**Background**
Integrators who build welding and machine-loading cells want one robot to serve several stations. They order from a catalogue a floor track: a powered straight axis that carries a six-axis robot along the stations. It arrives ready to bolt down inside the fenced cell. We expect to build 120 a year to order.

**Goals**
- Carry 1,000 kg of robot and tooling. The robot tilts its base with up to 8 kN m at work and 25 kN m in an emergency stop, in any direction.
- Give at least 3.8 m of working travel, at 1 m/s or more, accelerating at 1.5 m/s².
- Return to a taught point within 0.1 mm.
- Stop a fully loaded runaway at either end without damage.
- Let fitters walk along the middle of the track.
- Keep sparks and swarf from falling onto the guiding surfaces.

**Constraints**
- The robot comes on an adapter plate up to 650 mm square. It takes eight M20 screws in two rows 300 mm apart, 110 and 210 mm either side of its middle. Its underside is at most 400 mm above the floor.
- Three robot lines travel along: power (25 mm), feedback (12 mm) and air (10 mm). They must be replaceable as finished leads.
- Floor space: 7.2 m by 1.05 m. Mass without robot: 1.6 t at most, for a 2 t crane.
- Floor: concrete 180 mm thick, level within 10 mm.
- Supply: 380 V three-phase, 4 kW for the axis. Earth bonding to EN 60204-1.
- Build cost: below 11,000 euros, without robot and control cabinet.
- The maker is a general machine builder with machining, sheet metal, welding, coating, turning and assembly. Its longest milling table is 3 m. Foundries, moulders, heat treaters, grinders and motion and electrical wholesalers supply it.

**Design reasoning**

**What the robot does to the track**

The weight is the small load. With a carriage of about 250 kg, 1,250 kg on a 450 mm gauge resists tipping with 1,250 × 9.81 × 0.225 = 2.8 kN m. The robot tilts with 8 kN m at work and 25 kN m in an emergency stop. Wheels on a flat track would lift, so the guides must hold both ways.

I use two size 35 profile rails. Six long blocks stand round the robot, three a side at 300 mm pitch. Tilting diagonally, 25 kN m loads the worst block with 25 × √((1/1.35)² + (1/1.2)²) = 28 kN, plus 1.6 kN of payload. That is about 30 kN, a third of the 91.6 kN static rating.

**Driving 4 m without a whirling screw**

A 40 mm ball screw with a 35 mm root, unsupported over 3.8 m, whirls below 700 rpm however its ends are held. At 40 mm lead, 1 m/s needs 1,500 rpm. A rack has no such limit, and it comes in 1 m lengths. Five helical module 3 racks run along the right rail's inner side with their teeth down, so swarf can't settle in them.

The 24-tooth pinion moves the carriage 240 mm a turn. A 3,000 rpm motor through 10:1 gives 1.2 m/s. Moving mass, with the rotor's inertia, is 1,510 kg. Accelerating it takes 1,510 × 1.5 = 2.3 kN, and friction brings that to about 2.4 kN, or 92 N m at the pinion. The 4 kW motor gives 12.7 × 10 × 0.94 = 119 N m, which is 3.1 kN. The reducer allows 230 N m, or 6.0 kN, so the servo drive's current limit holds the motor to 24.5 N m.

The pinion slides onto a 32 mm shaft over a fitted key, and an end washer clamps it to the shaft's shoulder. Nothing is pressed through the reducer's bearings. At peak the key's flank carries 230 N m / 16 mm / (3 × 30 mm) = 160 MPa.

**Keeping the robot low**

A motor standing on the deck would be in the robot's way. I hang the drive under the deck, between the rails. It then passes only about 4 mm over the walkway's screw heads, so the walkway must be kept swept.

The deck is a 30 mm S235 plate, 520 × 1,400 mm, whose edges run under the rail covers. The adapter plate is wider than the gap between the covers. Four welded pads, 45 mm thick, lift it to 344 mm, against covers at 330 mm. Pads and block seats are milled after welding and stress relief.

**A mesh that the payload can't disturb**

A fourth pair of blocks sits 15 mm from the pinion's axis, ahead of the robot's six, and holds the deck there. The drive hangs from a 20 mm plate and slides into a slot in the deck with its mesh open. Four jack screws raise it until the backlash is right. Shims, nominally 3 mm, fill the gap, and two dowels and a thrust block take the rack force.

**A bed that can be milled on a 3 m table**

Two solid bars of 100 × 150 mm would weigh 0.1 × 0.15 × 6 × 7,850 × 2 = 1,410 kg by themselves. Tubes of that outline with 8 mm walls weigh about 170 kg each. In an emergency stop one side carries 25/0.45 + 6 = 62 kN. As a point load midway between feet at 1,290 mm pitch, on pinned ends, that gives about 150 MPa in the tube alone. S235 is enough for that; weld fatigue at 8 kN m is still to be worked out.

The cost aim settles the construction. A casting would need a pattern, and a fully machined bed far more milling. I weld stock tube, bar and plate, then mill only the narrow seats. The rail pads are 25 mm bars, and the seats lose 5 mm after stress relief, more than the 2 mm that the straightened bed may be out. What stays beside the seat is the rail's shoulder. The bars meet at mid-bed, so each half is milled in one setting. It fills the 3 m table, so the cutter's run-out must be settled with the shop.

Five foot plates carry M20 levelling screws on turned pads. They raise the bed by 12 mm, or lower it by 10 mm until the end plates meet the floor. Chemical anchors then hold it down.

**Walkway and covers**

Embossed 3 mm panels lie 113 mm above the floor on seventeen cross members. Folded 2 mm covers roof the rails and stay open toward the middle, where the deck passes. Their inner side is open below a lip that hangs 16 mm above the deck, so spatter thrown sideways can still get in. The blocks' wipers and automatic oiling have yet to be tried against what does; brushes could close the gap.

At 960 covers a year, laser cutting and folding need no dedicated dies. Oversize holes take up the scatter of the folds.

**Stopping at the ends**

A runaway at 1.2 m/s brings ½ × 1,510 × 1.2² = 1.09 kJ, and full thrust over the 50 mm buffer stroke adds 0.30 kJ. Two hydraulic buffers at each end take 2.6 kJ. Each pushes with about 17 kN on a 25 mm end plate of S355.

Before that, inductive switches read a steel flag on the walkway at each end. The slow-down switch trips 220 mm before the buffers, and 6.0 kN stops full speed in 1.2² / (2 × 4.0) = 0.18 m plus response time. The overtravel switch trips 80 mm before them.

**Cables beside the track, not in it**

A chain between the rails would take the walkway, so it runs in a trough on the right. It is fixed near mid-bed, which keeps it short. Its loop is 438 mm high, and the links' stops keep its radius to at least 190 mm, over seven times the 25 mm cable. Dividers keep power and feedback apart.

All six lines start at sockets by the fixed end. The robot's three end at outlets on a junction box, carried by the tow arm. Sockets fitted from behind, a split entry frame and snap-open links let each lead come out whole. The motor's cables and the signal cable are clamped on the tow arm and run under the deck. Earth wires join bed, socket bracket and carriage at unpainted seats.

**Order of assembly and service**

Weld, stress-relieve, straighten, mill and paint the bed. Level it, then fit walkway, rails and racks, setting the rack joints with a gauge rack. Slide on the blocks, lower the deck, then slide in the drive and set the mesh. Switches and end plates go on before any powered move. Covers, oiler, trough and chain follow. On site the track is levelled again and anchored. For service the drive comes out toward the front, and a hatch, partly covered by a full-size adapter plate, reaches the motor's plugs.

**Check against the brief**

- Payload and tilting: met in the blocks, 30 kN on the worst block against 91.6 kN static. The pull of 28 − 1.6 = 26 kN on about two M8 rail screws has to be worked out, and may call for larger rails. The foot plates carry up to 220 MPa. S235 yields at 225 MPa in this thickness, which would leave a margin of only 1.02, so they are of S355, like the end plates: 345 / 220 gives 1.57. One anchor may bear (25 − 12.3 × 0.315) / 0.625 = 34 kN, at most about 130 mm deep in the 180 mm floor. Its hold is to be calculated for the buyer's concrete, then tested on site.
- Travel: met, 4.24 m between overtravel switches; the last 140 mm before each is for reduced speed.
- Speed and acceleration: met, 1.2 m/s, and 2.4 kN needed against 3.1 kN rated.
- Repeatability: to be tested. There is no linear scale. Mesh backlash of 0.1 mm and the reducer's 5 arcmin (0.06 mm) make 0.16 mm of lost motion on reversal. Approached from both sides, a point would miss the 0.1 mm by 0.06 mm. The axis program must therefore take any move from the other side 1 mm past the point and back, which isn't in the model yet. That is six times the lost motion, so the teeth always end on the same flanks. But the robot need only beat 0.1 kN of friction to part them, so the carriage also needs a rail clamp. The test must include this return and the clamp.
- Runaway: energy met, 1.39 kJ against 2.6 kJ. Tilting is to be tested, since the buffers slow the payload at (2 × 17 − 6) / 1.51 = 19 m/s². That makes 25 kN m with its centre 1.3 m up, a height to ask of the buyer. With the rotor, the reducer takes 6.0 + 0.26 × 19 = 10.9 kN against 6.0 kN: it must be larger, unless its emergency rating allows this.
- Walking on the panels: to be tested.
- Protection from falling sparks and swarf: met for the rails; the open inner side is the weak spot.
- Adapter plate: met, face at 344 mm, 11 mm over the cover screws.
- Replaceable robot leads: met, the 46 mm connector passes the box's 48 mm window.
- Floor space: met, 6.54 × 0.92 m.
- Mass: met by estimate, about 1.4 t.
- Floor level: met, 12 mm up and 10 mm down.
- Supply: met, 380 V and 4 kW.
- Earth bonding: to be tested.
- Cost: not costed, which must be done before release. Stock sections, little milling beyond the seats, folded sheet and catalogue drive parts serve it.

Only the pinion has a guard of its own, so the track depends on the cell's fence.

design.py (build123d, millimetres) builds the pieces and their assembly, and ends with product, the parts list, where each made piece names the folder of its shop programs. Its other words: bodies: what moves as one, the first standing still; joins: how the copies of a body hold; joints: a tree, each at 0 in the pose drawn; stops: copies that meet at the end of a range; loops: pins that close a linkage; couples: gears, screws, belts and cables; cables: drawn only; order: each copy with the way it comes from, and how far; show: about six seconds of the product at work; stands: false if it is held, hung or bolted down; mounted: what a wall, door or bench holds; limp: a chain's hinge; in_place: wound, tied or threaded where it sits; carries: the load of its use; yearly: how many are made in a year; spec: the ratings, loads, sizes and flows of such a product; drives: what moves each axis; tools: tool points with their payload; unit: two parts of one bought reducer or screw. Part 1 of 4:

FILE: design.py
"""Floor track: the seventh axis of an industrial robot. The bed runs along +y from its near end; the cable trough lies at +x."""

import functools
import math
from itertools import accumulate

from build123d import *


# Screws and nuts: socket screws are class 10.9 or better; those without a locknut go in with medium threadlocker, the earth screws dry
PITCH = {4: 0.7, 5: 0.8, 6: 1, 8: 1.25, 10: 1.5, 12: 1.75, 16: 2, 20: 2.5}
TAP_DRILL = {4: 3.3, 5: 4.2, 6: 5, 8: 6.8, 10: 8.5, 12: 10.2, 16: 14, 20: 17.5}
CLEAR = {4: 4.5, 6: 6.6, 8: 9, 10: 11, 12: 13.5, 16: 17.5, 20: 24}
CAP_HEAD = {4: (7, 3), 6: (10, 5), 8: (13, 6), 10: (16, 8), 16: (24, 14)}  # ISO 4762: head, key
BUTTON_HEAD = {5: (9.5, 2.75, 3), 6: (10.5, 3.3, 4)}  # ISO 7380: head, its height, key
HEX_HEAD = {8: (13, 5.3), 20: (30, 12.5)}  # ISO 4017: across flats, height
LOCK_NUT = {6: (10, 5.2, 7), 8: (13, 6.8, 9.2)}  # ISO 7040: across flats, height of the hexagon, whole height
WASHER = {6: (6.4, 12, 1.6), 8: (8.4, 16, 1.6), 12: (13, 24, 2.5)}  # ISO 7089: bore, outside, thickness
COUNTERBORE = {8: (15, 9), 10: (18, 11)}
CLINCH_D = 8.7  # hole for an M6 clinch nut
DOWEL_D, DOWEL_DRILL, DOWEL_TIGHT, DOWEL_SLIP = 8, 7.8, 7.97, 8.03  # ISO 2338 m6, and its reamed press and slip fits
LEAD_IN = 0.5
SEAT_STOCK = 5  # milled off the seats of the weldments, once these are stress-relieved and straight within 2

# Welded bed
BED_L = 6000
BED_Y = BED_L / 2
RAIL_X = 225  # beams, pads and rails lie this far to each side
FOOT_W, FOOT_L, FOOT_T = 690, 300, 20
FOOT_Z, FOOT_PITCH, FOOT_COUNT = 30, 1290, 5
PLATE_R = 5  # corners of cut plates
LEVEL_X, LEVEL_Y, LEVEL_SCREW_L, LEVEL_NUT_H = 315, 115, 60, 10
ANCHOR_X = 310  # holes for M20 chemical anchors, which are set on site
FLOOR_PAD_D, FLOOR_PAD_H, FLOOR_PAD_EDGE = 58, 15, 2
FLOOR_CUP_D, FLOOR_CUP_DEEP, FLOOR_DRAIN_D = 21, 3, 10
BEAM_W, BEAM_H, BEAM_WALL, BEAM_R = 100, 150, 8, 16  # EN 10219 tube
BEAM_Z = FOOT_Z + FOOT_T
CAP_T, CAP_IN = 20, 5  # set in from the tube's outside, for the fillet weld
BEAM_L = BED_L - 2 * CAP_T
CROSS_W, CROSS_H, CROSS_WALL, CROSS_R = 120, 60, 6, 12
CROSS_L = 2 * RAIL_X - BEAM_W
PAD_W, PAD_T = 80, 20  # under the rail; what is left of the bar beside it is the rail's shoulder
PAD_Z = BEAM_Z + BEAM_H
SEAT_T, SEAT_H, SEAT_LIP = 12, 55, 6  # the bar that carries the rack, and the shoulder that the rack's back bears on
SEAT_FOOT_T, SEAT_FOOT_H = 10, 19  # relieved to pass the pinion
SEAT_X = RAIL_X - PAD_W / 2

# End plates and buffers. A runaway brings 1,510 kg (with the rotor) at 1.2 m/s, 1.09 kJ, and 0.30 kJ of peak thrust over the stroke.
# Two hydraulic buffers take 2.6 kJ, and stop it with 17 kN each.
END_W, END_H, END_T, END_Z = 560, 325, 25, 10
NOTCH_W, NOTCH_DEEP = 280, 220
END_SCREW_ZS = (85, 155)
BUFFER_X, BUFFER_Z, BUFFER_STUD_L = 232, 262, 40
BUFFER_D, BUFFER_BODY_L, BUFFER_PLATE, BUFFER_STROKE = 45, 115, 10, 50
PLUNGER_D, PLUNGER_HEAD_D, PLUNGER_HEAD_L = 14, 20, 15
BUFFER_L = BUFFER_BODY_L + BUFFER_STROKE + PLUNGER_HEAD_L

# Size 35 profile rails and long narrow blocks, ISO 12090-1
RAIL_L, RAIL_W, RAIL_H, RAIL_WAIST, RAIL_PITCH = 1920, 34, 29, 25, 80
RAIL_COUNT, RAIL_SINK_D, RAIL_SINK, RAIL_CAP_T = 3, 14, 12, 3.3
RAIL_Z = PAD_Z + PAD_T
BLOCK_W, BLOCK_H, BLOCK_L, BLOCK_STEEL_L, BLOCK_GAP = 70, 55, 138, 106, 7.5
BLOCK_HOLES_X, BLOCK_HOLES_Y, BLOCK_PLAY, BLOCK_OIL_Z = 50, 72, 0.05, 43

# Walkway
WALK_W, WALK_L, WALK_T, SEAM = 344, 1500, 3, 2  # panels as long as the covers
WALK_Z = BEAM_Z + CROSS_H
LUG_L, LUG_W, LUG_H, LUG_ANGLE = 24, 4, 1.5, 50  # embossed, not rolled
LUG_PITCH_X, LUG_PITCH_Y, LUG_COLUMNS, LUG_ROWS = 36, 55, 9, 27
WALK_SCREW_X, WALK_SCREW_END = 3 * LUG_PITCH_X, 35
FLAG_W, FLAG_H, FLAG_L, FLAG_SINK_D = 20, 12, 240, 13.5
FLAG_X, FLAG_Y, FLAG_SCREW_Y = -4 * LUG_PITCH_X, 225, WALK_SCREW_END + 2.5 * LUG_PITCH_Y

# Rail covers
COVER_L, COVER_W, COVER_T, COVER_R, COVER_Z, COVER_LIP = 1500, 77, 2, 2, 330, 15
COVER_SCREW_XS, COVER_SCREW_END = (-3, 25), 28
COVER_HOLE_D, SKIRT_HOLE_D = 6.6, 8  # oversize for M5 and M6, to take up the folds' scatter
SKIRT_H, SKIRT_SCREW_Z, SKIRT_SCREW_PITCH = 175, 170, 600
BRACKET_T, BRACKET_R = 5, 5  # all small brackets
POST_W, POST_REACH, POST_SCREW_Y, POST_END = 80, 60, 20, 2 * COVER_SCREW_END  # cover brackets
POST_Z, POST_SCREW_Z = PAD_Z + 1, PAD_Z + 11

# Helical rack and pinion, module 3, teeth downward
MODULE, TOOTH_PITCH, BACKLASH = 3, 10, 0.1
HELIX = math.acos(math.pi * MODULE / TOOTH_PITCH)
PRESSURE = math.atan(math.tan(math.radians(20)) / math.cos(HELIX))
RACK_L, RACK_W, RACK_H, RACK_COUNT = 1000, 29, 29, 5
RACK_X, RACK_Y, RACK_Z = SEAT_X - SEAT_T, 50, 250  # its seat, near end and back
RACK_HOLE_PITCH, RACK_HOLE_DOWN, RACK_PIN_END, RACK_PIN_L = 125, 9, 35, 40
SEAT_L = RACK_COUNT * RACK_L
SEAT_Y = RACK_Y + SEAT_L / 2
PINION_TEETH, PINION_FACE, PINION_HUB_D, PINION_HUB_L = 24, 30, 55, 32
PINION_R = PINION_TEETH * TOOTH_PITCH / math.tau
PINION_Y, PINION_Z = 4560, RACK_Z - RACK_H + MODULE - PINION_R
END_WASHER_D, END_WASHER_T, END_SINK_D = 44, 10, 27
FELT_TEETH, FELT_FACE, FELT_BORE, FELT_DIP = 20, 25, 12, 15
FELT_REACH = (PINION_TEETH + FELT_TEETH) * TOOTH_PITCH / math.tau
FELT_DY, FELT_DZ = -FELT_REACH * math.cos(math.radians(FELT_DIP)), -FELT_REACH * math.sin(math.radians(FELT_DIP))

# Right-angle planetary reducer, 115 frame, and servo motor, 130 frame
REDUCER_X, REDUCER_SIZE, REDUCER_PCD, FLANGE_T = 95, 115, 130, 12
PILOT_D, PILOT_L, PILOT_PLAY = 110, 12, 0.04
PLANET_RATIO, BEVEL_RATIO = 5, 2
RING_D, RING_L, BEVEL_BOX, REDUCER_L = 112, 70, 100, 175
INPUT_BACK, INPUT_REACH, NECK_D, ADAPTER_T = 122, 130, 76, 30
SHAFT_D, SHAFT_L, SHAFT_START = 32, 50, 14
SHAFT_PLAY = 0.02  # H7/h6: the pinion slides on cold over a fitted key, and the end washer clamps it to the shaft's degreased shoulder
KEY_W, KEY_H, KEY_L, KEY_SUNK, KEYWAY_DEEP = 10, 8, 40, 5, 3.3  # DIN 6885
MOTOR_SIZE, MOTOR_PCD, MOTOR_L, BRAKE_L, ENCODER_D, ENCODER_L = 130, 145, 220, 50, 100, 40
MOTOR_SHAFT_D, MOTOR_SHAFT_L, MOTOR_PILOT_L = 24, 55, 6
STATOR_D, STATOR_SPAN, ROTOR_D = 116, (40, 190), 70
POWER_SOCKET, ENCODER_SOCKET = (88, -12, 210), (70, 22, 310)  # where the plugs seat on the motor
PLUG_L, SMALL_PLUG_L, PLUG_THREAD_L = 70, 40, 10
MOTOR_X, MOTOR_Y = REDUCER_X - INPUT_BACK, PINION_Y + INPUT_REACH
TEETH_X = REDUCER_X + SHAFT_START + PINION_HUB_L

# Carriage
DECK_W, DECK_L, DECK_T, DECK_Y = 520, 1400, 30, 5100
DECK_FRONT, DECK_REAR = DECK_Y - DECK_L / 2, DECK_Y + DECK_L / 2
ROBOT_Y, ROBOT_HOLE_D, ROBOT_PITCH_X, ROBOT_PITCH_Y = 5280, 120, 250, 320
CORNER_X, CORNER_L, CORNER_R = 185, 100, 7  # the deck's corners are cut back to pass the buffers
BLOCK_PITCH, FRONT_BLOCK_Y = 300, PINION_Y + 15
BLOCK_YS = (FRONT_BLOCK_Y, ROBOT_Y - BLOCK_PITCH, ROBOT_Y, ROBOT_Y + BLOCK_PITCH)  # one pair keeps the mesh, three carry the robot
BLOCK_WAYS = (1, 1, -1, -1)  # the way that each pair's oil fittings point
BLOCK_SEAT_DEEP, BLOCK_LEAD_IN = 6, 1
BLOCK_SEAT_XS = (BLOCK_W / 2 + 1 - RAIL_X, RAIL_X - BLOCK_W / 2)  # the right blocks bear on their shoulder, the left ones float
DECK_Z = RAIL_Z + BLOCK_H - BLOCK_SEAT_DEEP
DECK_TOP = DECK_Z + DECK_T
ROBOT_PAD_W, ROBOT_PAD_L, ROBOT_PAD_T = 110, 160, 45  # a base or riser of up to 750 square passes 14 over the rail covers
ROBOT_BOLT_X, ROBOT_BOLT_Y, ROBOT_THREAD_L, ROBOT_PIN_D, ROBOT_PIN_DRILL, ROBOT_PIN_DEEP = 25, 50, 30, 16, 15.5, 20
STRIKER_W, STRIKER_H, STRIKER_T, STRIKER_SCREW_X = 54, 48, 20, 15
STRIKER_SCREW_Z = (DECK_Z + BLOCK_SEAT_DEEP + DECK_TOP) / 2
DRIVE_W, DRIVE_L, DRIVE_T, DRIVE_X = 210, 320, 20, 80
SIGHT_D, SIGHT_X = 120, 110  # the opening over the mesh
DRIVE_SCREW_XS, DRIVE_SCREW_Y = (15, 170), 135
# The drive slides in lying on the deck, with its mesh 3 open. Four jacks round its centre of mass then raise it until the backlash is right.
JACKS = ((-10, -145), (-10, 145), (165, -95), (165, 95))
DRIVE_PINS, DRIVE_PIN_L = ((25, -95), (135, 95)), 40  # take the thrust both ways; driven down and out to free the drive
SHIM_W, SHIM_L, SHIM_T = 24, 44, 3  # nominal: the deck's top is as rolled, so foils are added or a thinner one is picked to fill the gap
SHIM_TAB, SHIM_EYE_D = 28, 8  # stands out of the plate's end
DRIVE_Z = DECK_TOP + SHIM_T
SLOT_XS, SLOT_L = (55, 120), 300  # the drive slides into the deck from the front
HANGER_W, HANGER_T, HANGER_EAR, HANGER_RIM, HANGER_FOOT_W, HANGER_R = 270, 20, 70, 65, 190, 12
HANGER_UP = DRIVE_Z - PINION_Z
HANGER_X = REDUCER_X + HANGER_T / 2
HANGER_SCREW_YS, HANGER_PIN_YS, HANGER_PIN_L, HANGER_PIN_DEEP = (-120, -80, 80, 120), (-100, 100), 30, 15
STOP_W, STOP_L, STOP_H, STOP_X, STOP_SCREW_PITCH = 70, 30, 20, 120, 36
STOP_Y = PINION_Y + (DRIVE_L + STOP_L) / 2
GUARD_XS, GUARD_YS, GUARD_T, GUARD_R, GUARD_RELIEF = (-109, 79), (-60, 47), 2, 2, 4  # its walls, from the pinion's axis
GUARD_H, GUARD_ROOF_H, GUARD_STEP_Y = 55, 25, 31  # it is cut back to pass the rack
GUARD_SCREWS, GUARD_HUB_D, GUARD_AXLE_D = ((66, 0), (-88, 30)), 60, 24
HATCH_AT, HAND_HOLE_W, HAND_HOLE_L, HAND_HOLE_R = (75, 4945), 110, 140, 20  # over the motor's plugs
HATCH_W, HATCH_L, HATCH_T, HATCH_SCREW_X = 150, 160, 2, 66

# Switches
SWITCH_D, SWITCH_L, SWITCH_GAP, SWITCH_NUT = 18, 60, 4, (24, 4)
SWITCH_Z = WALK_Z + WALK_T + FLAG_H + SWITCH_GAP
# At each end a slow-down switch trips 220 before the buffers: above 0.65 m/s there the drive stops, which takes 195 from full speed.
# The overtravel switch trips 80 before them, and a stop from 0.65 m/s takes 60. The near slow-down switch is also the home switch.
SWITCH_BACKS = (25, 165)  # from the deck's end
HOLDER_W, HOLDER_L, HOLDER_T, HOLDER_R, HOLDER_Z, HOLDER_SCREW_X = 40, 195, 8, 10, 170, 10
HUB_AT, HUB_W, HUB_L, HUB_H, HUB_PITCH, HUB_SCREW_Y = (20, 5460), 30, 200, 24, 26, 90  # six-port sensor box

# Lubrication
PUMP_X, PUMP_Y, PUMP_Z = -118, 4700, 360  # its back, middle and underside
PUMP_W, PUMP_L, PUMP_HEAD_H = 132, 140, 30
HOOD_W, HOOD_L, HOOD_H, HOOD_IN = 110, 85, 145, 4  # over the pump's motor and timer
FILLER_D, FILLER_Y = 40, 43
TANK_W, TANK_H, TANK_FRAME = 112, 160, 14
PUMP_SCREW_Y, PUMP_FOOT, PUMP_FOOT_SCREW = 50, 55, 35
PUMP_SCREW_Z = PUMP_Z + TANK_H + PUMP_HEAD_H / 2
FILTER_AT, FILTER_D, FILTER_H = (-135, 4540), 50, 45
MANIFOLD_AT, MANIFOLD_W, MANIFOLD_L, MANIFOLD_H = (-95, 4815), 116, 25, 20
OUTLETS, OUTLET_PITCH, MANIFOLD_SCREW_X = 9, 11, 51
NIPPLE_D, NIPPLE_L, OIL_D = 8, 12, 4
OIL_HOLE_AT, OIL_HOLE_D, LEAD_HOLE_AT, LEAD_HOLE_D = (-95, 4960), 50, (-165, 4870), 25
BUSH_WALL, BUSH_RIM, BUSH_FLANGE_T = 3, 4, 2  # rubber linings of the holes in the deck

# Trough and cable chain
TROUGH_X, TROUGH_W, TROUGH_H, TROUGH_T, TROUGH_R, TROUGH_LIP = 455, 150, 165, 3, 3, 15
TROUGH_PITCH, TROUGH_L, TROUGH_GAP, TROUGH_SLOT_L = 2000, 1990, 20, 20  # swarf falls through the gap between the walls
FEED_EXTRA = 500  # the middle length is longer, so that the chain's loop stays in the trough
FEED_L, FEED_Y = TROUGH_L + FEED_EXTRA, BED_Y + FEED_EXTRA / 2
TROUGH_SCREW_X, TROUGH_SCREW_Y, TROUGH_HOLE_ZS, TROUGH_HOLE_END = 36, 40, (65, 130), 20
STAND_W, STAND_TOP_W, STAND_L, STAND_H, STAND_HOLE_X = 245, 155, 130, 35, 106
LINK_PITCH, LINK_W, LINK_H, LINK_COUNT = 100, 135, 75, 37  # the walls keep its cheeks 9 clear of the trough's washers
LINK_INSIDE, LINK_DISC_D, LINK_PIN_D, LINK_PLAY, LINK_STOP = 115, 60, 30, 0.3, 30
LINK_BAR_W, LINK_BAR_T, DIVIDER_XS, DIVIDER_T = 30, 8, (-38, -18, 24), 3
LOWER_LINKS, LOOP_HINGES = 29, 7
CHAIN_END_L, CHAIN_SEAT, CHAIN_SCREW_X, CHAIN_SCREW_YS = 85, 38, 22, (45, 70)
CHAIN_Y, TROUGH_FLOOR = 3200, STAND_H + TROUGH_T
CHAIN_Z = TROUGH_FLOOR + CHAIN_SEAT
LOOP_H = LINK_PITCH / math.tan(math.pi / 2 / LOOP_HINGES)
TOW_PIN_Y = CHAIN_Y + LINK_PITCH * (2 * LOWER_LINKS + LOOP_HINGES - 1 - LINK_COUNT)

# Tow bracket, junction box and sockets
TOW_T, TOW_R, TOW_W = 8, 10, 140
TOW_Y, ARM_Z = DECK_REAR - TOW_W / 2, CHAIN_Z + LOOP_H - CHAIN_SEAT
TOW_FOOT_X, TOW_POST_X, TOW_WIDE_X, TOW_END_X, TOW_WIDER = 65, 172, 375, 525, 90
TOW_SCREW_XS, TOW_SCREW_Y, TOW_HOLE_X, TOW_HOLE_D = (82, 140), 36, 110, 48
GUSSET_W, GUSSET_H, GUSSET_Y, GUSSET_NOSE = 80, 120, 56, 14
BOX_AT, BOX_W, BOX_L, BOX_H, BOX_WALL, LID_T = (450, 5645), 150, 150, 96, 2, 4
BOX_SCREWS, BOX_EARTH, LID_SCREW_IN = ((-45, -55), (-45, 55), (45, -55), (45, 55)), (-58, 40), 8
TERMINALS_AT, TERMINALS, SIGNAL_TERMINAL_X = (-49, -20), (42, 44, 45), -34
# The lines in the chain, from left to right: the track's encoder, motor power and signals; the robot's feedback, air and motor power
CABLE_DS, LANES, LEAD_D = (8, 13, 9, 12, 10, 25), (-45, -28, -10, 3, 16, 41), 5
ENTRY_X, ENTRY_W, ENTRY_H, ENTRY_T = 20, 100, 72, 17  # a split frame, which closes round finished leads
WINDOW_W, WINDOW_H, ENTRY_SCREW_Z, WELD_NUT = 84, 48, 30, (8, 4)  # the connectors pass through the window behind it
GLAND_AT, GLAND_D, GLAND_FLATS, GLAND_H, GLAND_THREAD_L, GLAND_NUT = (36, 20), 16, 18, 21, 6, (19, 3)
PANEL_Y, PANEL_W, PANEL_H, PANEL_FOOT, PANEL_SCREW = 2940, 136, 120, 75, (22, 32)
PANEL_SOCKETS = ((-47, 45), (-42, 95), (-9, 45), (0, 95), (40, 95), (38, 45))  # across and up, for each line
BOX_SOCKETS = {3: (-8, 26), 4: (-8, 68), 5: (38, 40)}  # the robot's own short leads plug in here
SOCKET_THREADS, SOCKET_FLATS = (25, 25, 25, 25, 20, 40), {20: 24, 25: 30, 40: 46}
SOCKET_BACK, SOCKET_THREAD_L, SOCKET_L, SOCKET_NUT_H = 40, 11, 26, 4  # fitted from behind, so that a lead comes out whole
SOCKET_FLAT, SOCKET_PLAY = 1, 0.25  # a flat on the thread keeps it from turning
SOCKET_PINS = {0: 12, 1: 6, 2: 9, 3: 17, 5: 24}  # no plug fits another's socket
EARTH_D, EARTH_LANE, PANEL_EARTH, FOOT_EARTH, ARM_EARTH = 5, -53, 60, (325, -55), (345, 5788)
TAG_D, TAG_T, TAG_NECK, TAG_L, TAG_BARREL = 12, 1, 12.2, 18.4, 5.6  # crimp ring for M6 and 6 mm2
CLIP_D, SMALL_CLIP_D, CLIP_W, CLIP_WALL, CLIP_LEG_T, CLIP_REACH = 21, 15, 15, 3, 2, 10
ARM_CLIP_X, DECK_CLIP_X, DECK_CLIP_YS = 235, 95, (5540, 5270)
SMALL_CLIPS = ((-150, 5280), (125, 5320), (-150, 4660), (125, 4790), (125, 5085))


def spaced(count, pitch, middle=0):
    return [middle + (k - (count - 1) / 2) * pitch for k in range(count)]


SIDES = (-1, 1)
FOOT_YS = spaced(FOOT_COUNT, FOOT_PITCH, BED_Y)
LEVELS = [(s * LEVEL_X, y + e * LEVEL_Y) for y in FOOT_YS for s in SIDES for e in SIDES]
WALK_YS = spaced(BED_L // WALK_L, WALK_L, BED_Y)
WALK_SCREWS = [(s * WALK_SCREW_X, y) for s in SIDES for y in spaced(3, WALK_L / 2 - WALK_SCREW_END)]
FLAG_SCREWS = [(FLAG_X, e * y) for e in SIDES for y in spaced(2, LUG_PITCH_Y, WALK_L / 2 - FLAG_SCREW_Y)]
FLAG_HOLE_YS = spaced(2, LUG_PITCH_Y, FLAG_SCREW_Y - FLAG_Y)
CROSS_YS = [2 * WALK_SCREW_END, *spaced(15, WALK_L / 4, BED_Y), BED_L - 2 * WALK_SCREW_END]
CROSS_HOLES = [(s * WALK_SCREW_X, y) for s in SIDES for y in spaced(3, WALK_SCREW_END)]
COVER_YS = spaced(BED_L // COVER_L, COVER_L, BED_Y)
SKIRT_SCREW_YS = [y for middle in COVER_YS for y in spaced(3, SKIRT_SCREW_PITCH, middle)]
POST_YS = [POST_END, *spaced(3, COVER_L, BED_Y), BED_L - POST_END]
POST_SCREW_YS = [y + e * POST_SCREW_Y for y in POST_YS for e in SIDES]
RAIL_SCREW_YS = spaced(RAIL_COUNT * RAIL_L // RAIL_PITCH, RAIL_PITCH, BED_Y)
RACK_YS = spaced(RACK_COUNT, RACK_L, SEAT_Y)
RACK_SCREW_YS = spaced(SEAT_L // RACK_HOLE_PITCH, RACK_HOLE_PITCH, SEAT_Y)
RACK_PIN_YS = [y + e * (RACK_L / 2 - RACK_PIN_END) for y in RACK_YS for e in SIDES]
SEAT_LS = {-1: BED_Y - RACK_Y, 1: RACK_Y + SEAT_L - BED_Y}  # on the near and the far half of the bed
BLOCK_HOLES = [(x, y) for x in spaced(2, BLOCK_HOLES_X) for y in spaced(2, BLOCK_HOLES_Y)]
BLOCK_SCREWS = [(s * RAIL_X + x, middle + y) for s in SIDES for middle in BLOCK_YS for x, y in BLOCK_HOLES]
ROBOT_PADS = [(x, y) for x in spaced(2, ROBOT_PITCH_X) for y in spaced(2, ROBOT_PITCH_Y, ROBOT_Y)]
HATCH_SCREWS = [(HATCH_AT[0] + s * HATCH_SCREW_X, HATCH_AT[1]) for s in SIDES]
DRIVE_SCREWS = [(x, PINION_Y + e * DRIVE_SCREW_Y) for x in DRIVE_SCREW_XS for e in SIDES]
STOP_SCREWS = [(x, STOP_Y) for x in spaced(2, STOP_SCREW_PITCH, STOP_X)]
TOW_SCREWS = [(x, TOW_Y + e * TOW_SCREW_Y) for x in TOW_SCREW_XS for e in SIDES]
PUMP_FOOT_SCREWS = [(PUMP_X + PUMP_FOOT_SCREW, PUMP_Y + e * PUMP_SCREW_Y) for e in SIDES]
MANIFOLD_SCREWS = [(MANIFOLD_AT[0] + s * MANIFOLD_SCREW_X, MANIFOLD_AT[1]) for s in SIDES]
*HUB_PORT_YS, HUB_SPARE_Y = spaced(6, HUB_PITCH)
HUB_SCREWS = [(HUB_AT[0], HUB_AT[1] + e * HUB_SCREW_Y) for e in SIDES]
CLIP_SCREWS = [(DECK_CLIP_X - CLIP_D / 2 - CLIP_REACH, y) for y in DECK_CLIP_YS] + [(x - math.copysign(SMALL_CLIP_D / 2 + CLIP_REACH, x), y) for x, y in SMALL_CLIPS]
STRIKER_SCREW_XS = [s * BUFFER_X + e * STRIKER_SCREW_X for s in SIDES for e in SIDES]
HOLDER_SCREW_XS = [FLAG_X + s * HOLDER_SCREW_X for s in SIDES]
TROUGH_YS = spaced(2, 2 * TROUGH_PITCH + FEED_EXTRA, FEED_Y)
TROUGH_SLOTS, FEED_SLOTS = ([(TROUGH_SCREW_X, e * (pitch / 2 - TROUGH_SCREW_Y)) for e in SIDES] for pitch in (TROUGH_PITCH, TROUGH_PITCH + FEED_EXTRA))
TROUGH_BOLTS = [(TROUGH_X + s * x, middle + y) for middle, slots in zip((*TROUGH_YS, FEED_Y), (TROUGH_SLOTS, TROUGH_SLOTS, FEED_SLOTS)) for s in SIDES for x, y in slots]
STAND_YS = [2 * TROUGH_SCREW_Y, *spaced(2, TROUGH_PITCH + FEED_EXTRA, FEED_Y), BED_L + FEED_EXTRA - 2 * TROUGH_SCREW_Y]
FIXED_END_SCREWS = [(s * CHAIN_SCREW_X, CHAIN_Y - y) for s in SIDES for y in CHAIN_SCREW_YS]
MOVING_END_SCREWS = [(TROUGH_X + s * CHAIN_SCREW_X, TOW_PIN_Y - y) for s in SIDES for y in CHAIN_SCREW_YS]
PANEL_SCREWS = [(s * PANEL_SCREW[0], PANEL_Y + PANEL_SCREW[1]) for s in SIDES]
FEED_HOLES = [(abs(x), math.copysign(1, x) * (y - FEED_Y)) for x, y in FIXED_END_SCREWS + PANEL_SCREWS]  # one pattern serves both middle walls
BOX_FLOOR_SCREWS = [(BOX_AT[0] + x, BOX_AT[1] + y) for x, y in (*BOX_SCREWS, BOX_EARTH)]
ENTRY_SCREWS = [(s * WINDOW_W / 2, e * ENTRY_SCREW_Z) for s in SIDES for e in SIDES]
LID_SCREWS = [(s * (BOX_W / 2 - LID_SCREW_IN), e * (BOX_L / 2 - LID_SCREW_IN)) for s in SIDES for e in SIDES]
ARM_CLIP_SCREW = (ARM_CLIP_X, TOW_Y + CLIP_D / 2 + CLIP_REACH)
ARM_SCREWS = [*MOVING_END_SCREWS, *BOX_FLOOR_SCREWS, ARM_CLIP_SCREW, ARM_EARTH]
LUGS = [  # two crossed lattices, left bare at the screws and under the switch flags
    (x, y, angle)
    for less, angle in ((0, LUG_ANGLE), (1, -LUG_ANGLE))
    for x in spaced(LUG_COLUMNS - less, LUG_PITCH_X)
    for y in spaced(LUG_ROWS - less, LUG_PITCH_Y)
    if (x, y) not in WALK_SCREWS and not (abs(x - FLAG_X) < LUG_PITCH_X and abs(WALK_L / 2 - FLAG_Y - abs(y)) < (FLAG_L + LUG_L) / 2)
]

# Middle lines (x, z) of the folded sections
COVER_X, POST_X = BEAM_W / 2 + COVER_T / 2, PAD_W / 2 + BRACKET_T / 2
COVER_LINE = [(COVER_X - COVER_W + COVER_T, -COVER_LIP), (COVER_X - COVER_W + COVER_T, -COVER_T / 2), (COVER_X, -COVER_T / 2), (COVER_X, -SKIRT_H)]
POST_TOP = COVER_Z - COVER_T
POST_LINE = [(POST_X - POST_REACH, -BRACKET_T / 2), (POST_X, -BRACKET_T / 2), (POST_X, POST_Z - POST_TOP)]
TROUGH_LINE = [(TROUGH_GAP / 2, TROUGH_T / 2), ((TROUGH_W - TROUGH_T) / 2, TROUGH_T / 2), ((TROUGH_W - TROUGH_T) / 2, TROUGH_H - TROUGH_T / 2), (TROUGH_W / 2 + TROUGH_LIP, TROUGH_H - TROUGH_T / 2)]
STAND_HALF = [((STAND_TOP_W - BRACKET_T) / 2, STAND_H - BRACKET_T / 2), ((STAND_TOP_W - BRACKET_T) / 2, BRACKET_T / 2), (STAND_W / 2, BRACKET_T / 2)]
STAND_LINE = [(-x, z) for x, z in STAND_HALF[::-1]] + STAND_HALF
TOW_LINE = [(TOW_FOOT_X - TOW_POST_X, TOW_T / 2), (TOW_T / 2, TOW_T / 2), (TOW_T / 2, ARM_Z - DECK_TOP - TOW_T / 2), (TOW_END_X - TOW_POST_X, ARM_Z - DECK_TOP - TOW_T / 2)]


def angle_line(high, foot, t=BRACKET_T):
    """An angle bracket with its heel at the origin."""
    return [(t / 2, high), (t / 2, t / 2), (foot, t / 2)]


PUMP_LINE = angle_line(PUMP_Z + TANK_H + PUMP_HEAD_H - DECK_TOP, PUMP_FOOT)
HOLDER_LINE = angle_line(DECK_TOP - HOLDER_Z, HOLDER_L, HOLDER_T)
PANEL_LINE = angle_line(PANEL_H, PANEL_FOOT)
GUARD_ENDS, GUARD_SIDES = ([(a, GUARD_H), (a, GUARD_T / 2), (b, GUARD_T / 2), (b, high)] for (a, b), high in ((GUARD_XS, GUARD_H), (GUARD_YS, GUARD_ROOF_H)))
GUARD_L, GUARD_W = (b - a - 2 * GUARD_RELIEF for a, b in (GUARD_XS, GUARD_YS))
GUARD_HOLES = [((0, 0), GUARD_HUB_D), ((FELT_DY, FELT_DZ), GUARD_AXLE_D), *[(at, CLEAR[6]) for at in GUARD_SCREWS]]

ON = (Align.CENTER, Align.CENTER, Align.MIN)
UNDER = (Align.CENTER, Align.CENTER, Align.MAX)
RIGHT, LEFT, FRONT, BACK, DOWN = (0, 90, 0), (0, -90, 0), (90, 0, 0), (-90, 0, 0), (180, 0, 0)  # turn +z to point that way
OUTWARD, ENDWARD, HANDED = {-1: LEFT, 1: RIGHT}, {-1: FRONT, 1: BACK}, {-1: (0, 0, 180), 1: (0, 0, 0)}


# Features that many pieces share


def folded(line, thickness, radius):
    """The section of a sheet that is folded square along a middle line."""
    points = [Vector(p) for p in line]
    ways = [(b - a).normalized() for a, b in zip(points, points[1:])]
    lefts = [Vector(), *(Vector(-w.Y, w.X) * thickness / 2 for w in ways), Vector()]
    shifts = [a + b for a, b in zip(lefts, lefts[1:])]
    with BuildSketch() as section:
        Polygon(*[p - s for p, s in zip(points, shifts)], *[p + s for p, s in zip(points, shifts)][::-1], align=None)
        for k in range(1, len(points) - 1):
            inward = shifts[k] * ways[k - 1].cross(ways[k]).Z
            fillet(section.vertices().sort_by_distance(points[k] + inward)[0], radius)
            fillet(section.vertices().sort_by_distance(points[k] - inward)[0], radius + thickness)
    return Plane.XZ * section.sketch


def stepped(start, *steps):
    """A round body along z: from start, each step is (diameter, the z where it ends)."""
    starts = [start, *(z for _, z in steps)]
    with BuildPart() as body:
        with BuildSketch(Plane.XZ):
            Polygon((0, start), *[(d / 2, z) for (d, end), begin in zip(steps, starts) for z in (begin, end)], (0, starts[-1]), align=None)
        revolve(axis=Axis.Z)
    return body.part


def hexagon(across_flats, start, end):
    with BuildPart() as prism:
        with BuildSketch(Plane.XY.offset(start)):
            RegularPolygon(across_flats / 2, 6, major_radius=False)
        extrude(amount=end - start)
    return prism.part


def clipped_square(size, corner, start, end):
    with BuildPart() as prism:
        with BuildSketch(Plane.XY.offset(start)) as outline:
            Rectangle(size, size)
            chamfer(outline.vertices(), corner)
        extrude(amount=end - start)
    return prism.part


def thread_depth(size):
    return 2 * size + 1


def drill_depth(size, full=None):
    return (full or thread_depth(size)) + 3 * PITCH[size]


def drill_point(d):
    return d / 2 / math.tan(math.radians(59))


@functools.cache
def blind_thread(size, full=None):
    """The room of a blind tapped hole, from z = 0 down."""
    core, full, deep = TAP_DRILL[size] / 2, full or thread_depth(size), drill_depth(size, full)
    with BuildPart() as room:
        with BuildSketch(Plane.XZ):
            Polygon((0, 0), (0, -deep - drill_point(2 * core)), (core, -deep), (core, -full), (size / 2, -full), (size / 2, 0), align=None)
        revolve(axis=Axis.Z)
    return room.part


def blind_dowel_hole(deep, d=DOWEL_TIGHT, drill=DOWEL_DRILL):
    with BuildPart() as room:
        with BuildSketch(Plane.XZ):
            Polygon((0, 0), (0, -deep - drill_point(drill)), (drill / 2, -deep), (d / 2, -deep), (d / 2, 0), align=None)
        revolve(axis=Axis.Z)
    return room.part


def flatted(d, play=0):
    """The section of a socket's thread, or of its hole."""
    with BuildSketch() as section:
        Circle(d / 2 + play)
        with Locations((0, d - SOCKET_FLAT + play)):
            Rectangle(d, d, mode=Mode.SUBTRACT)
    return section.sketch


def polar(radius, angle):
    return radius * math.cos(angle), radius * math.sin(angle)


def corners(circle):
    """Four holes on a bolt circle."""
    return [polar(circle / 2, math.radians(45 + 90 * k)) for k in range(4)]


def helical_teeth(count, face, hand, phase, backlash):
    """An involute wheel from z = 0 up, with a tooth at the angle phase; hand 1 is right-handed."""
    pitch_r = count * TOOTH_PITCH / math.tau
    base, root, tip = pitch_r * math.cos(PRESSURE), pitch_r - 1.25 * MODULE, pitch_r + MODULE
    involute = lambda r: math.tan(math.acos(base / r)) - math.acos(base / r)
    flank = [(r, (TOOTH_PITCH / 2 - backlash) / 2 / pitch_r + involute(pitch_r) - involute(r)) for r in (base + (tip - base) * (k / 4) ** 1.5 for k in range(5))]
    foot, step = flank[0][1], math.tau / count
    with BuildSketch() as wheel:
        with BuildLine():
            for middle in (phase + k * step for k in range(count)):
                for side in SIDES:
                    Line(polar(root, middle + side * foot), polar(base, middle + side * foot))
                    Spline(*[polar(r, middle + side * half) for r, half in flank])
                ThreePointArc(*[polar(tip, middle + k * flank[-1][1]) for k in (-1, 0, 1)])
                ThreePointArc(*[polar(root, middle + turn) for turn in (foot, step / 2, step - foot)])
        make_face()
    return Solid.extrude_linear_with_rotation(wheel.face(), (0, 0, 0), (0, 0, face), hand * math.degrees(face * math.tan(HELIX) / pitch_r))


PINION_PHASE = (PINION_Y + (RACK_X - TEETH_X) * math.tan(HELIX) - RACK_Y) % TOOTH_PITCH / PINION_R
FELT_BEARING = math.radians(FELT_DIP - 90)
FELT_PHASE = FELT_BEARING + math.pi + math.pi / FELT_TEETH + (FELT_BEARING - PINION_PHASE) * PINION_TEETH / FELT_TEETH


# The bed


def make_foot_plate():
    with BuildPart() as foot:
        with BuildSketch():
            RectangleRounded(FOOT_W, FOOT_L, PLATE_R)
        extrude(amount=FOOT_T)
        with GridLocations(2 * LEVEL_X, 2 * LEVEL_Y, 2, 2):
            Hole(20 / 2)
        with GridLocations(2 * ANCHOR_X, 0, 2, 1):
            Hole(CLEAR[20] / 2)
        with Locations((*FOOT_EARTH, FOOT_T)):
            add(blind_thread(6), mode=Mode.SUBTRACT)
    return foot.part


def make_floor_pad():
    with BuildPart() as pad:
        Cylinder(FLOOR_PAD_D / 2, FLOOR_PAD_H, align=ON)
        chamfer(pad.edges().sort_by(Axis.Z)[-1], FLOOR_PAD_EDGE)
        chamfer(pad.edges().sort_by(Axis.Z)[0], LEAD_IN)
        with Locations((0, 0, FLOOR_PAD_H)):
            CounterBoreHole(FLOOR_DRAIN_D / 2, FLOOR_CUP_D / 2, FLOOR_CUP_DEEP)
    return pad.part


def make_side_beam():
    with BuildPart() as beam:
        with BuildSketch(Plane.XZ):
            with Locations((0, BEAM_H / 2)):
                RectangleRounded(BEAM_W, BEAM_H, BEAM_R)
                RectangleRounded(BEAM_W - 2 * BEAM_WALL, BEAM_H - 2 * BEAM_WALL, BEAM_R - BEAM_WALL, mode=Mode.SUBTRACT)
        extrude(amount=BEAM_L / 2, both=True)
        with Locations(*[(0, y - BED_Y, BEAM_H) for y in RAIL_SCREW_YS]):  # room for the tap under each rail screw
            Hole(CLEAR[8] / 2, 2 * BEAM_WALL)
        with Locations(*[Location((BEAM_W / 2, y - BED_Y, SKIRT_SCREW_Z - BEAM_Z), RIGHT) for y in SKIRT_SCREW_YS]):
            Hole(6 / 2, 2 * BEAM_WALL)
    return beam.part


def make_beam_cap():
    with BuildPart() as cap:
        with BuildSketch():
            with Locations((0, BEAM_H / 2)):
                RectangleRounded(BEAM_W - 2 * CAP_IN, BEAM_H - 2 * CAP_IN, BEAM_R - CAP_IN)
        extrude(amount=CAP_T)
        with Locations(*[(0, z - BEAM_Z) for z in END_SCREW_ZS]):
            Hole(16 / 2)
    return cap.part


def make_cross_member():
    with BuildPart() as member:
        with BuildSketch(Plane.YZ):
            with Locations((0, CROSS_H / 2)):
                RectangleRounded(CROSS_W, CROSS_H, CROSS_R)
                RectangleRounded(CROSS_W - 2 * CROSS_WALL, CROSS_H - 2 * CROSS_WALL, CROSS_R - CROSS_WALL, mode=Mode.SUBTRACT)
        extrude(amount=CROSS_L / 2, both=True)
        with Locations(*[(x, y, CROSS_H) for x, y in CROSS_HOLES]):
            Hole(6 / 2, 2 * CROSS_WALL)
    return member.part


def on_half(ys, end):
    """Those places that lie on the near (-1) or far (1) half of the bed, from its middle."""
    return [y - BED_Y for y in ys if (y - BED_Y) * end > 0]


# The seats are milled one half of the bed at a time, and their bars meet at its middle
def rail_pad_half(end):
    with BuildPart() as pad:
        with Locations((0, end * BED_Y / 2)):
            Box(PAD_W, BED_Y, PAD_T + SEAT_STOCK, align=ON)
        with Locations((-RAIL_W / 2, 0, PAD_T)):  # seat and shoulder
            Box(PAD_W, BED_L, SEAT_STOCK, align=(Align.MIN, Align.CENTER, Align.MIN), mode=Mode.SUBTRACT)
        with Locations(*[(0, y) for y in on_half(RAIL_SCREW_YS, end)]):
            Hole(8 / 2, PAD_T)
        with Locations(*[Location((PAD_W / 2, y, POST_SCREW_Z - PAD_Z), RIGHT) for y in on_half(POST_SCREW_YS, end)]):
            add(blind_thread(6), mode=Mode.SUBTRACT)
    return pad.part


def make_rail_pad():
    return rail_pad_half(-1)


def make_mirrored_rail_pad():
    return rail_pad_half(1)


def rack_seat_half(end):
    inward = (Align.MAX, Align.CENTER, Align.MIN)
    with BuildPart() as seat:
        with Locations((0, end * SEAT_LS[end] / 2)):
            Box(SEAT_T + SEAT_LIP, SEAT_LS[end], SEAT_H, align=inward)
        for thick, high in ((SEAT_T, RACK_Z - PAD_Z), (SEAT_FOOT_T, SEAT_FOOT_H)):  # seat and relief
            with Locations((-thick, 0)):
                Box(SEAT_T, BED_L, high, align=inward, mode=Mode.SUBTRACT)
        for ys, d in ((RACK_SCREW_YS, 8), (RACK_PIN_YS, DOWEL_TIGHT)):  # the dowels' holes are reamed through the racks, once their joints are set
            with Locations(*[Location((0, y, RACK_Z - RACK_HOLE_DOWN - PAD_Z), LEFT) for y in on_half(ys, end)]):
                Hole(d / 2, SEAT_T)
    return seat.part


def make_rack_seat():
    return rack_seat_half(-1)


def make_far_rack_seat():
    return rack_seat_half(1)


def make_end_plate():
    with BuildPart() as plate:
        with BuildSketch() as outline:
            Rectangle(END_W, END_H, align=(Align.CENTER, Align.MIN))
            with Locations((0, END_H)):
                Rectangle(NOTCH_W, 2 * NOTCH_DEEP, mode=Mode.SUBTRACT)
            fillet(outline.vertices(), PLATE_R)
        extrude(amount=END_T)
        with Locations(*[(s * RAIL_X, z - END_Z) for s in SIDES for z in END_SCREW_ZS]):
            Hole(CLEAR[16] / 2)
        with Locations(*[(s * BUFFER_X, BUFFER_Z - END_Z) for s in SIDES]):
            Hole(CLEAR[12] / 2)
    return plate.part


def make_walkway():
    with BuildPart() as lug:
        with BuildSketch():
            Rectangle(LUG_L + 2 * LUG_H, LUG_W + 2 * LUG_H)
        extrude(amount=LUG_H, taper=45)
    with BuildPart() as panel:
        Box(WALK_W, WALK_L - SEAM, WALK_T, align=ON)
        with Locations(*WALK_SCREWS):
            Hole(CLEAR[6] / 2)
        with Locations(*FLAG_SCREWS):  # every panel can take a flag at either end
            Hole(CLINCH_D / 2)
        for z, mode in ((WALK_T, Mode.ADD), (0, Mode.SUBTRACT)):
            with Locations(*[Location((x, y, z), (0, 0, angle)) for x, y, angle in LUGS]):
                add(lug.part, clean=False, mode=mode)
    return panel.part


def make_switch_flag():
    with BuildPart() as flag:
        Box(FLAG_W, FLAG_L, FLAG_H, align=ON)
        with Locations(*[(0, y, FLAG_H) for y in FLAG_HOLE_YS]):
            CounterSinkHole(CLEAR[6] / 2, FLAG_SINK_D / 2, counter_sink_angle=90)
    return flag.part


def make_rail_cover():
    with BuildPart() as cover:
        extrude(folded(COVER_LINE, COVER_T, COVER_R), amount=(COVER_L - SEAM) / 2, both=True)
        with Locations(*[(x, e * (COVER_L / 2 - COVER_SCREW_END)) for x in COVER_SCREW_XS for e in SIDES]):
            Hole(COVER_HOLE_D / 2, 2 * COVER_T)
        with Locations(*[Location((COVER_X, y, SKIRT_SCREW_Z - COVER_Z), RIGHT) for y in spaced(3, SKIRT_SCREW_PITCH)]):
            Hole(SKIRT_HOLE_D / 2, COVER_T)
    return cover.part


def make_cover_bracket():
    with BuildPart() as bracket:
        extrude(folded(POST_LINE, BRACKET_T, BRACKET_R), amount=POST_W / 2, both=True)
        with Locations(*[(x, e * COVER_SCREW_END) for x in COVER_SCREW_XS for e in SIDES]):
            Hole(5 / 2, 2 * BRACKET_T)
        with Locations(*[Location((POST_X, e * POST_SCREW_Y, POST_SCREW_Z - POST_TOP), RIGHT) for e in SIDES]):
            Hole(CLEAR[6] / 2, BRACKET_T)
    return bracket.part


def make_buffer():
    with BuildPart() as cylinder:
        add(stepped(BUFFER_PLATE, (BUFFER_D, BUFFER_BODY_L)))
        chamfer(cylinder.edges().sort_by(Axis.Z)[-1], 2 * LEAD_IN)
        Hole(PLUNGER_D / 2)
    return cylinder.part


def make_buffer_plunger():
    with BuildPart() as plunger:
        add(stepped(2 * BUFFER_PLATE + BUFFER_STROKE, (PLUNGER_D, BUFFER_L - PLUNGER_HEAD_L), (PLUNGER_HEAD_D, BUFFER_L)))
        fillet(plunger.edges().sort_by(Axis.Z)[-1], PLUNGER_HEAD_D / 10)
    return plunger.part


def make_buffer_stud():
    with BuildPart() as stud:
        add(stepped(-BUFFER_STUD_L, (12, 0), (BUFFER_D, BUFFER_PLATE)))
        chamfer(stud.edges().sort_by(Axis.Z)[0], 2 * LEAD_IN)
    return stud.part


# Guides and rack


def rail_section(play):
    w, waist, h = RAIL_W / 2 + play, RAIL_WAIST / 2 + play, RAIL_H
    half = [(w, 0), (w, 0.45 * h), (waist, 0.58 * h), (waist, 0.68 * h), (w, 0.8 * h), (w, 0.95 * h + play), (w - 0.05 * h, h + play)]
    with BuildSketch() as section:
        Polygon(*half, *[(-x, z) for x, z in half[::-1]], align=None)
    return Plane.XZ * section.sketch


def make_rail():
    with BuildPart() as rail:
        extrude(rail_section(0), amount=RAIL_L / 2, both=True)
        with Locations(*[(0, y, RAIL_H) for y in spaced(RAIL_L // RAIL_PITCH, RAIL_PITCH)]):
            CounterBoreHole(CLEAR[8] / 2, RAIL_SINK_D / 2, RAIL_SINK, RAIL_H)
    return rail.part


def make_rail_cap():
    with BuildPart() as cap:
        Cylinder(RAIL_SINK_D / 2, RAIL_CAP_T, align=UNDER)
        chamfer(cap.edges().sort_by(Axis.Z)[0], LEAD_IN)
    return cap.part


def nipple():
    """A push-in fitting for an oil line."""
    with BuildPart() as fitting:
        Cylinder(NIPPLE_D / 2, NIPPLE_L, align=ON)
        with Locations((0, 0, NIPPLE_L)):
            Hole(OIL_D / 2, NIPPLE_L / 2)
    return fitting.part


def make_runner_block():
    with BuildPart() as block:
        with Locations((0, 0, BLOCK_GAP)):
            Box(BLOCK_W, BLOCK_STEEL_L, BLOCK_H - BLOCK_GAP, align=ON)
        chamfer(block.edges().filter_by(Axis.Y).group_by(Axis.Z)[-1], LEAD_IN)
        with Locations((0, 0, BLOCK_GAP)):  # end caps and wipers
            Box(BLOCK_W - 2, BLOCK_L - 6, BLOCK_H - BLOCK_GAP - 2, align=ON)
            Box(BLOCK_W - 6, BLOCK_L, BLOCK_H - BLOCK_GAP - 4, align=ON)
        extrude(rail_section(BLOCK_PLAY), amount=BLOCK_L, both=True, mode=Mode.SUBTRACT)
        with Locations(*[(x, y, BLOCK_H) for x, y in BLOCK_HOLES]):
            Hole(8 / 2, 12)
        with Locations(Location((0, BLOCK_L / 2, BLOCK_OIL_Z), BACK)):
            add(nipple())
    return block.part


def make_rack():
    line, slope = MODULE - RACK_H, math.tan(PRESSURE)
    flank = [(TOOTH_PITCH / 4 + 1.25 * MODULE * slope, line + 1.25 * MODULE), (TOOTH_PITCH / 4 - MODULE * slope, line - MODULE)]
    tooth = [(-y, z) for y, z in flank] + flank[::-1]
    teeth = [(middle + y, z) for middle in spaced(RACK_L // TOOTH_PITCH, TOOTH_PITCH) for y, z in tooth]
    with BuildPart() as rack:
        with BuildSketch(Plane.YZ):
            Polygon((-RACK_L / 2, 0), (-RACK_L / 2, flank[0][1]), *teeth, (RACK_L / 2, flank[0][1]), (RACK_L / 2, 0), align=None)
        extrude(amount=RACK_W / math.cos(HELIX), dir=(-math.cos(HELIX), -math.sin(HELIX), 0))
        with Locations(*[Location((-RACK_W, y, -RACK_HOLE_DOWN), LEFT) for y in spaced(RACK_L // RACK_HOLE_PITCH, RACK_HOLE_PITCH)]):
            CounterBoreHole(CLEAR[8] / 2, COUNTERBORE[8][0] / 2, COUNTERBORE[8][1], RACK_W)
        with Locations(*[Location((0, e * (RACK_L / 2 - RACK_PIN_END), -RACK_HOLE_DOWN), LEFT) for e in SIDES]):
            Hole(DOWEL_D / 2)
    return rack.part

# The carriage


def make_deck():
    def on_deck(points, z=0, turn=(0, 0, 0)):
        return [Location((x, y - DECK_Y, z), turn) for x, y in points]

    with BuildPart() as deck:
        extrude(deck_outline(), amount=DECK_T)
        for side, x in zip(SIDES, BLOCK_SEAT_XS):
            with Locations(((x + side * DECK_W / 2) / 2, 0)):
                Box(DECK_W / 2 - abs(x), DECK_L, BLOCK_SEAT_DEEP, align=ON, mode=Mode.SUBTRACT)
            chamfer(deck.edges().filter_by(Axis.Y).sort_by_distance((x, 0, 0))[0], BLOCK_LEAD_IN)
        with Locations(*on_deck(BLOCK_SCREWS, DECK_T)):
            CounterBoreHole(CLEAR[8] / 2, COUNTERBORE[8][0] / 2, COUNTERBORE[8][1])
        for d, points in (*DECK_THREADS.items(), *DECK_DOWELS.items(), (LEAD_HOLE_D, [LEAD_HOLE_AT])):
            with Locations(*on_deck(points)):
                Hole(d / 2)
        with Locations(*on_deck(HUB_SCREWS + CLIP_SCREWS, 0, DOWN)):
            add(blind_thread(6), mode=Mode.SUBTRACT)
        with Locations(*on_deck(PUMP_FOOT_SCREWS + MANIFOLD_SCREWS + HATCH_SCREWS, DECK_T)):
            add(blind_thread(6), mode=Mode.SUBTRACT)
        for size, xs, y, z in DECK_END_THREADS:
            with Locations(*[Location((x, e * y, z), ENDWARD[e]) for x in xs for e in SIDES]):
                add(blind_thread(size), mode=Mode.SUBTRACT)
    return deck.part


DECK_THREADS = {8: STOP_SCREWS + TOW_SCREWS, 10: [*DRIVE_SCREWS, FILTER_AT]}  # tapped through
DECK_DOWELS = {DOWEL_TIGHT: [(x, PINION_Y + y) for x, y in DRIVE_PINS]}  # reamed through
DECK_END_THREADS = ((8, STRIKER_SCREW_XS, DECK_L / 2 - CORNER_L, STRIKER_SCREW_Z - DECK_Z), (6, HOLDER_SCREW_XS, DECK_L / 2, DECK_T / 2))


def deck_outline(length=DECK_L):
    with BuildSketch() as outline:
        Rectangle(DECK_W, length)
        with GridLocations(DECK_W, length, 2, 2):
            RectangleRounded(DECK_W - 2 * CORNER_X, 2 * CORNER_L, CORNER_R, mode=Mode.SUBTRACT)
        with Locations((sum(SLOT_XS) / 2, -DECK_L / 2)):
            RectangleRounded(SLOT_XS[1] - SLOT_XS[0], 2 * SLOT_L, PLATE_R, mode=Mode.SUBTRACT)
        for x, y, d in ((SIGHT_X, PINION_Y, SIGHT_D), (0, ROBOT_Y, ROBOT_HOLE_D), (TOW_HOLE_X, TOW_Y, TOW_HOLE_D), (*OIL_HOLE_AT, OIL_HOLE_D)):
            with Locations((x, y - DECK_Y)):
                Circle(d / 2, mode=Mode.SUBTRACT)
        with Locations((HATCH_AT[0], HATCH_AT[1] - DECK_Y)):
            RectangleRounded(HAND_HOLE_W, HAND_HOLE_L, HAND_HOLE_R, mode=Mode.SUBTRACT)
    return outline.sketch


def make_hatch():
    with BuildPart() as hatch:
        with BuildSketch():
            RectangleRounded(HATCH_W, HATCH_L, PLATE_R)
        extrude(amount=HATCH_T)
        with GridLocations(2 * HATCH_SCREW_X, 0, 2, 1):
            Hole(CLEAR[6] / 2)
    return hatch.part


def make_robot_pad():
    with BuildPart() as pad:
        with BuildSketch():
            RectangleRounded(ROBOT_PAD_W, ROBOT_PAD_L, PLATE_R)
        extrude(amount=ROBOT_PAD_T)
        with Locations(*[(ROBOT_BOLT_X, e * ROBOT_BOLT_Y, ROBOT_PAD_T) for e in SIDES]):  # for the robot's base plate or riser
            add(blind_thread(20, ROBOT_THREAD_L), mode=Mode.SUBTRACT)
        with Locations((ROBOT_BOLT_X, 0, ROBOT_PAD_T)):
            add(blind_dowel_hole(ROBOT_PIN_DEEP, ROBOT_PIN_D, ROBOT_PIN_DRILL), mode=Mode.SUBTRACT)
    return pad.part


def make_striker():
    with BuildPart() as striker:
        with BuildSketch():
            with Locations((0, DECK_TOP - STRIKER_SCREW_Z)):
                Rectangle(STRIKER_W, STRIKER_H, align=(Align.CENTER, Align.MAX))
        extrude(amount=STRIKER_T)
        with Locations(*[(s * STRIKER_SCREW_X, 0, STRIKER_T) for s in SIDES]):
            CounterBoreHole(CLEAR[8] / 2, COUNTERBORE[8][0] / 2, COUNTERBORE[8][1])
    return striker.part


def make_drive_plate():
    with BuildPart() as plate:
        with BuildSketch():
            RectangleRounded(DRIVE_W, DRIVE_L, PLATE_R)
            with Locations((SIGHT_X - DRIVE_X, 0)):
                Circle(SIGHT_D / 2, mode=Mode.SUBTRACT)
        extrude(amount=DRIVE_T)
        with Locations(*[(x, y, DRIVE_T) for x, y in DRIVE_PLATE_HOLES]):
            CounterBoreHole(CLEAR[10] / 2, COUNTERBORE[10][0] / 2, COUNTERBORE[10][1])
        with Locations(*DRIVE_PLATE_PINS):
            Hole(DOWEL_SLIP / 2)
        with Locations(*[(x - DRIVE_X, y) for x, y in JACKS]):
            Hole(10 / 2)
    return plate.part


DRIVE_PLATE_PINS = [(x - DRIVE_X, y) for x, y in DRIVE_PINS] + [(HANGER_X - DRIVE_X, y) for y in HANGER_PIN_YS]
DRIVE_PLATE_HOLES = [(x - DRIVE_X, y - PINION_Y) for x, y in DRIVE_SCREWS] + [(HANGER_X - DRIVE_X, y) for y in HANGER_SCREW_YS]


def hanger_outline(up=HANGER_UP):
    half = [(HANGER_FOOT_W / 2, -HANGER_RIM), (HANGER_W / 2, HANGER_RIM), (HANGER_W / 2, up), (HANGER_W / 2 - HANGER_EAR, up), (HANGER_W / 2 - HANGER_EAR, HANGER_RIM + HANGER_R)]
    with BuildSketch() as outline:
        Polygon(*half, *[(-x, y) for x, y in half[::-1]], align=None)
        fillet(outline.vertices().filter_by_position(Axis.Y, -up, up - 1), HANGER_R)
    return outline.sketch


def make_hanger():
    with BuildPart() as hanger:
        extrude(hanger_outline(), amount=HANGER_T)
        with Locations((0, 0, HANGER_T)):  # the reducer's pilot, H7
            CounterSinkHole(PILOT_D / 2, PILOT_D / 2 + LEAD_IN, counter_sink_angle=90)
        with Locations(*corners(REDUCER_PCD)):
            Hole(8 / 2)
        with Locations((-FELT_DY, FELT_DZ)):
            Hole(10 / 2)
        with Locations(*[(-x, y) for x, y in GUARD_SCREWS]):
            Hole(6 / 2)
        with Locations(*[Location((x, HANGER_UP, HANGER_T / 2), BACK) for x in HANGER_SCREW_YS]):
            add(blind_thread(10), mode=Mode.SUBTRACT)
        with Locations(*[Location((x, HANGER_UP, HANGER_T / 2), BACK) for x in HANGER_PIN_YS]):
            add(blind_dowel_hole(HANGER_PIN_DEEP + 1), mode=Mode.SUBTRACT)
    return hanger.part


def make_pinion_guard():
    with BuildPart() as guard:
        extrude(Pos(0, sum(GUARD_YS) / 2) * folded(GUARD_ENDS, GUARD_T, GUARD_R), amount=GUARD_W / 2, both=True)
        extrude(Location((sum(GUARD_XS) / 2, 0, 0), (0, 0, 90)) * folded(GUARD_SIDES, GUARD_T, GUARD_R), amount=GUARD_L / 2, both=True)
        with Locations((0, GUARD_STEP_Y, GUARD_ROOF_H)):
            Box(2 * GUARD_L, GUARD_W, GUARD_H, align=(Align.CENTER, Align.MIN, Align.MIN), mode=Mode.SUBTRACT)
        for at, d in GUARD_HOLES:
            with Locations(at):
                Hole(d / 2)
    return guard.part


def make_shim():
    with BuildPart() as shim:
        with BuildSketch():
            with Locations((0, SHIM_TAB / 2)):
                RectangleRounded(SHIM_W, SHIM_L + SHIM_TAB, PLATE_R)
            with Locations((0, -SHIM_L / 2)):
                SlotCenterToCenter(SHIM_L, CLEAR[10], rotation=90, mode=Mode.SUBTRACT)
            with Locations((0, SHIM_L / 2 + SHIM_TAB - SHIM_W / 2)):
                Circle(SHIM_EYE_D / 2, mode=Mode.SUBTRACT)
        extrude(amount=SHIM_T)
    return shim.part


def make_thrust_block():
    with BuildPart() as block:
        Box(STOP_W, STOP_L, STOP_H, align=ON)
        with GridLocations(STOP_SCREW_PITCH, 0, 2, 1):
            Hole(CLEAR[8] / 2)
    return block.part


# The drive: reducer pieces stand on the output axis z, with the input along +y; motor pieces run back along z from the flange


def make_reducer_housing():
    with BuildPart() as housing:
        add(stepped(-RING_L, (RING_D, 0), (PILOT_D - PILOT_PLAY, PILOT_L)))
        chamfer(housing.edges().sort_by(Axis.Z)[-1], 2 * LEAD_IN)
        add(clipped_square(REDUCER_SIZE, 6, -FLANGE_T, 0))
        with Locations(*corners(REDUCER_PCD)):
            Hole(CLEAR[8] / 2)
        add(clipped_square(BEVEL_BOX, 20, -REDUCER_L, -RING_L))
        with Locations(Location((0, 0, -INPUT_BACK), BACK)):
            add(stepped(0, (NECK_D, INPUT_REACH - ADAPTER_T)))
            add(clipped_square(MOTOR_SIZE, 8, INPUT_REACH - ADAPTER_T, INPUT_REACH))
            add(stepped(0, (40, 48), (55, 61), (58, INPUT_REACH - MOTOR_PILOT_L - 1), (PILOT_D, INPUT_REACH)), mode=Mode.SUBTRACT)
            with Locations(Rot(0, 0, -90) * CLAMP_SEAT):  # the key reaches the clamping screw here
                Cylinder(6, MOTOR_SIZE, align=ON, mode=Mode.SUBTRACT)
            with Locations(*[(x, y, INPUT_REACH) for x, y in corners(MOTOR_PCD)]):
                Hole(8 / 2, thread_depth(8))
        add(stepped(10 - REDUCER_L, (82, -84), (47, -72), (40, -68), (96, -44), (70, -40), (80, -20), (70, -14), (80, 6), (50.1, PILOT_L)), mode=Mode.SUBTRACT)  # bevel room, bearing seats, planet room and seal
    return housing.part
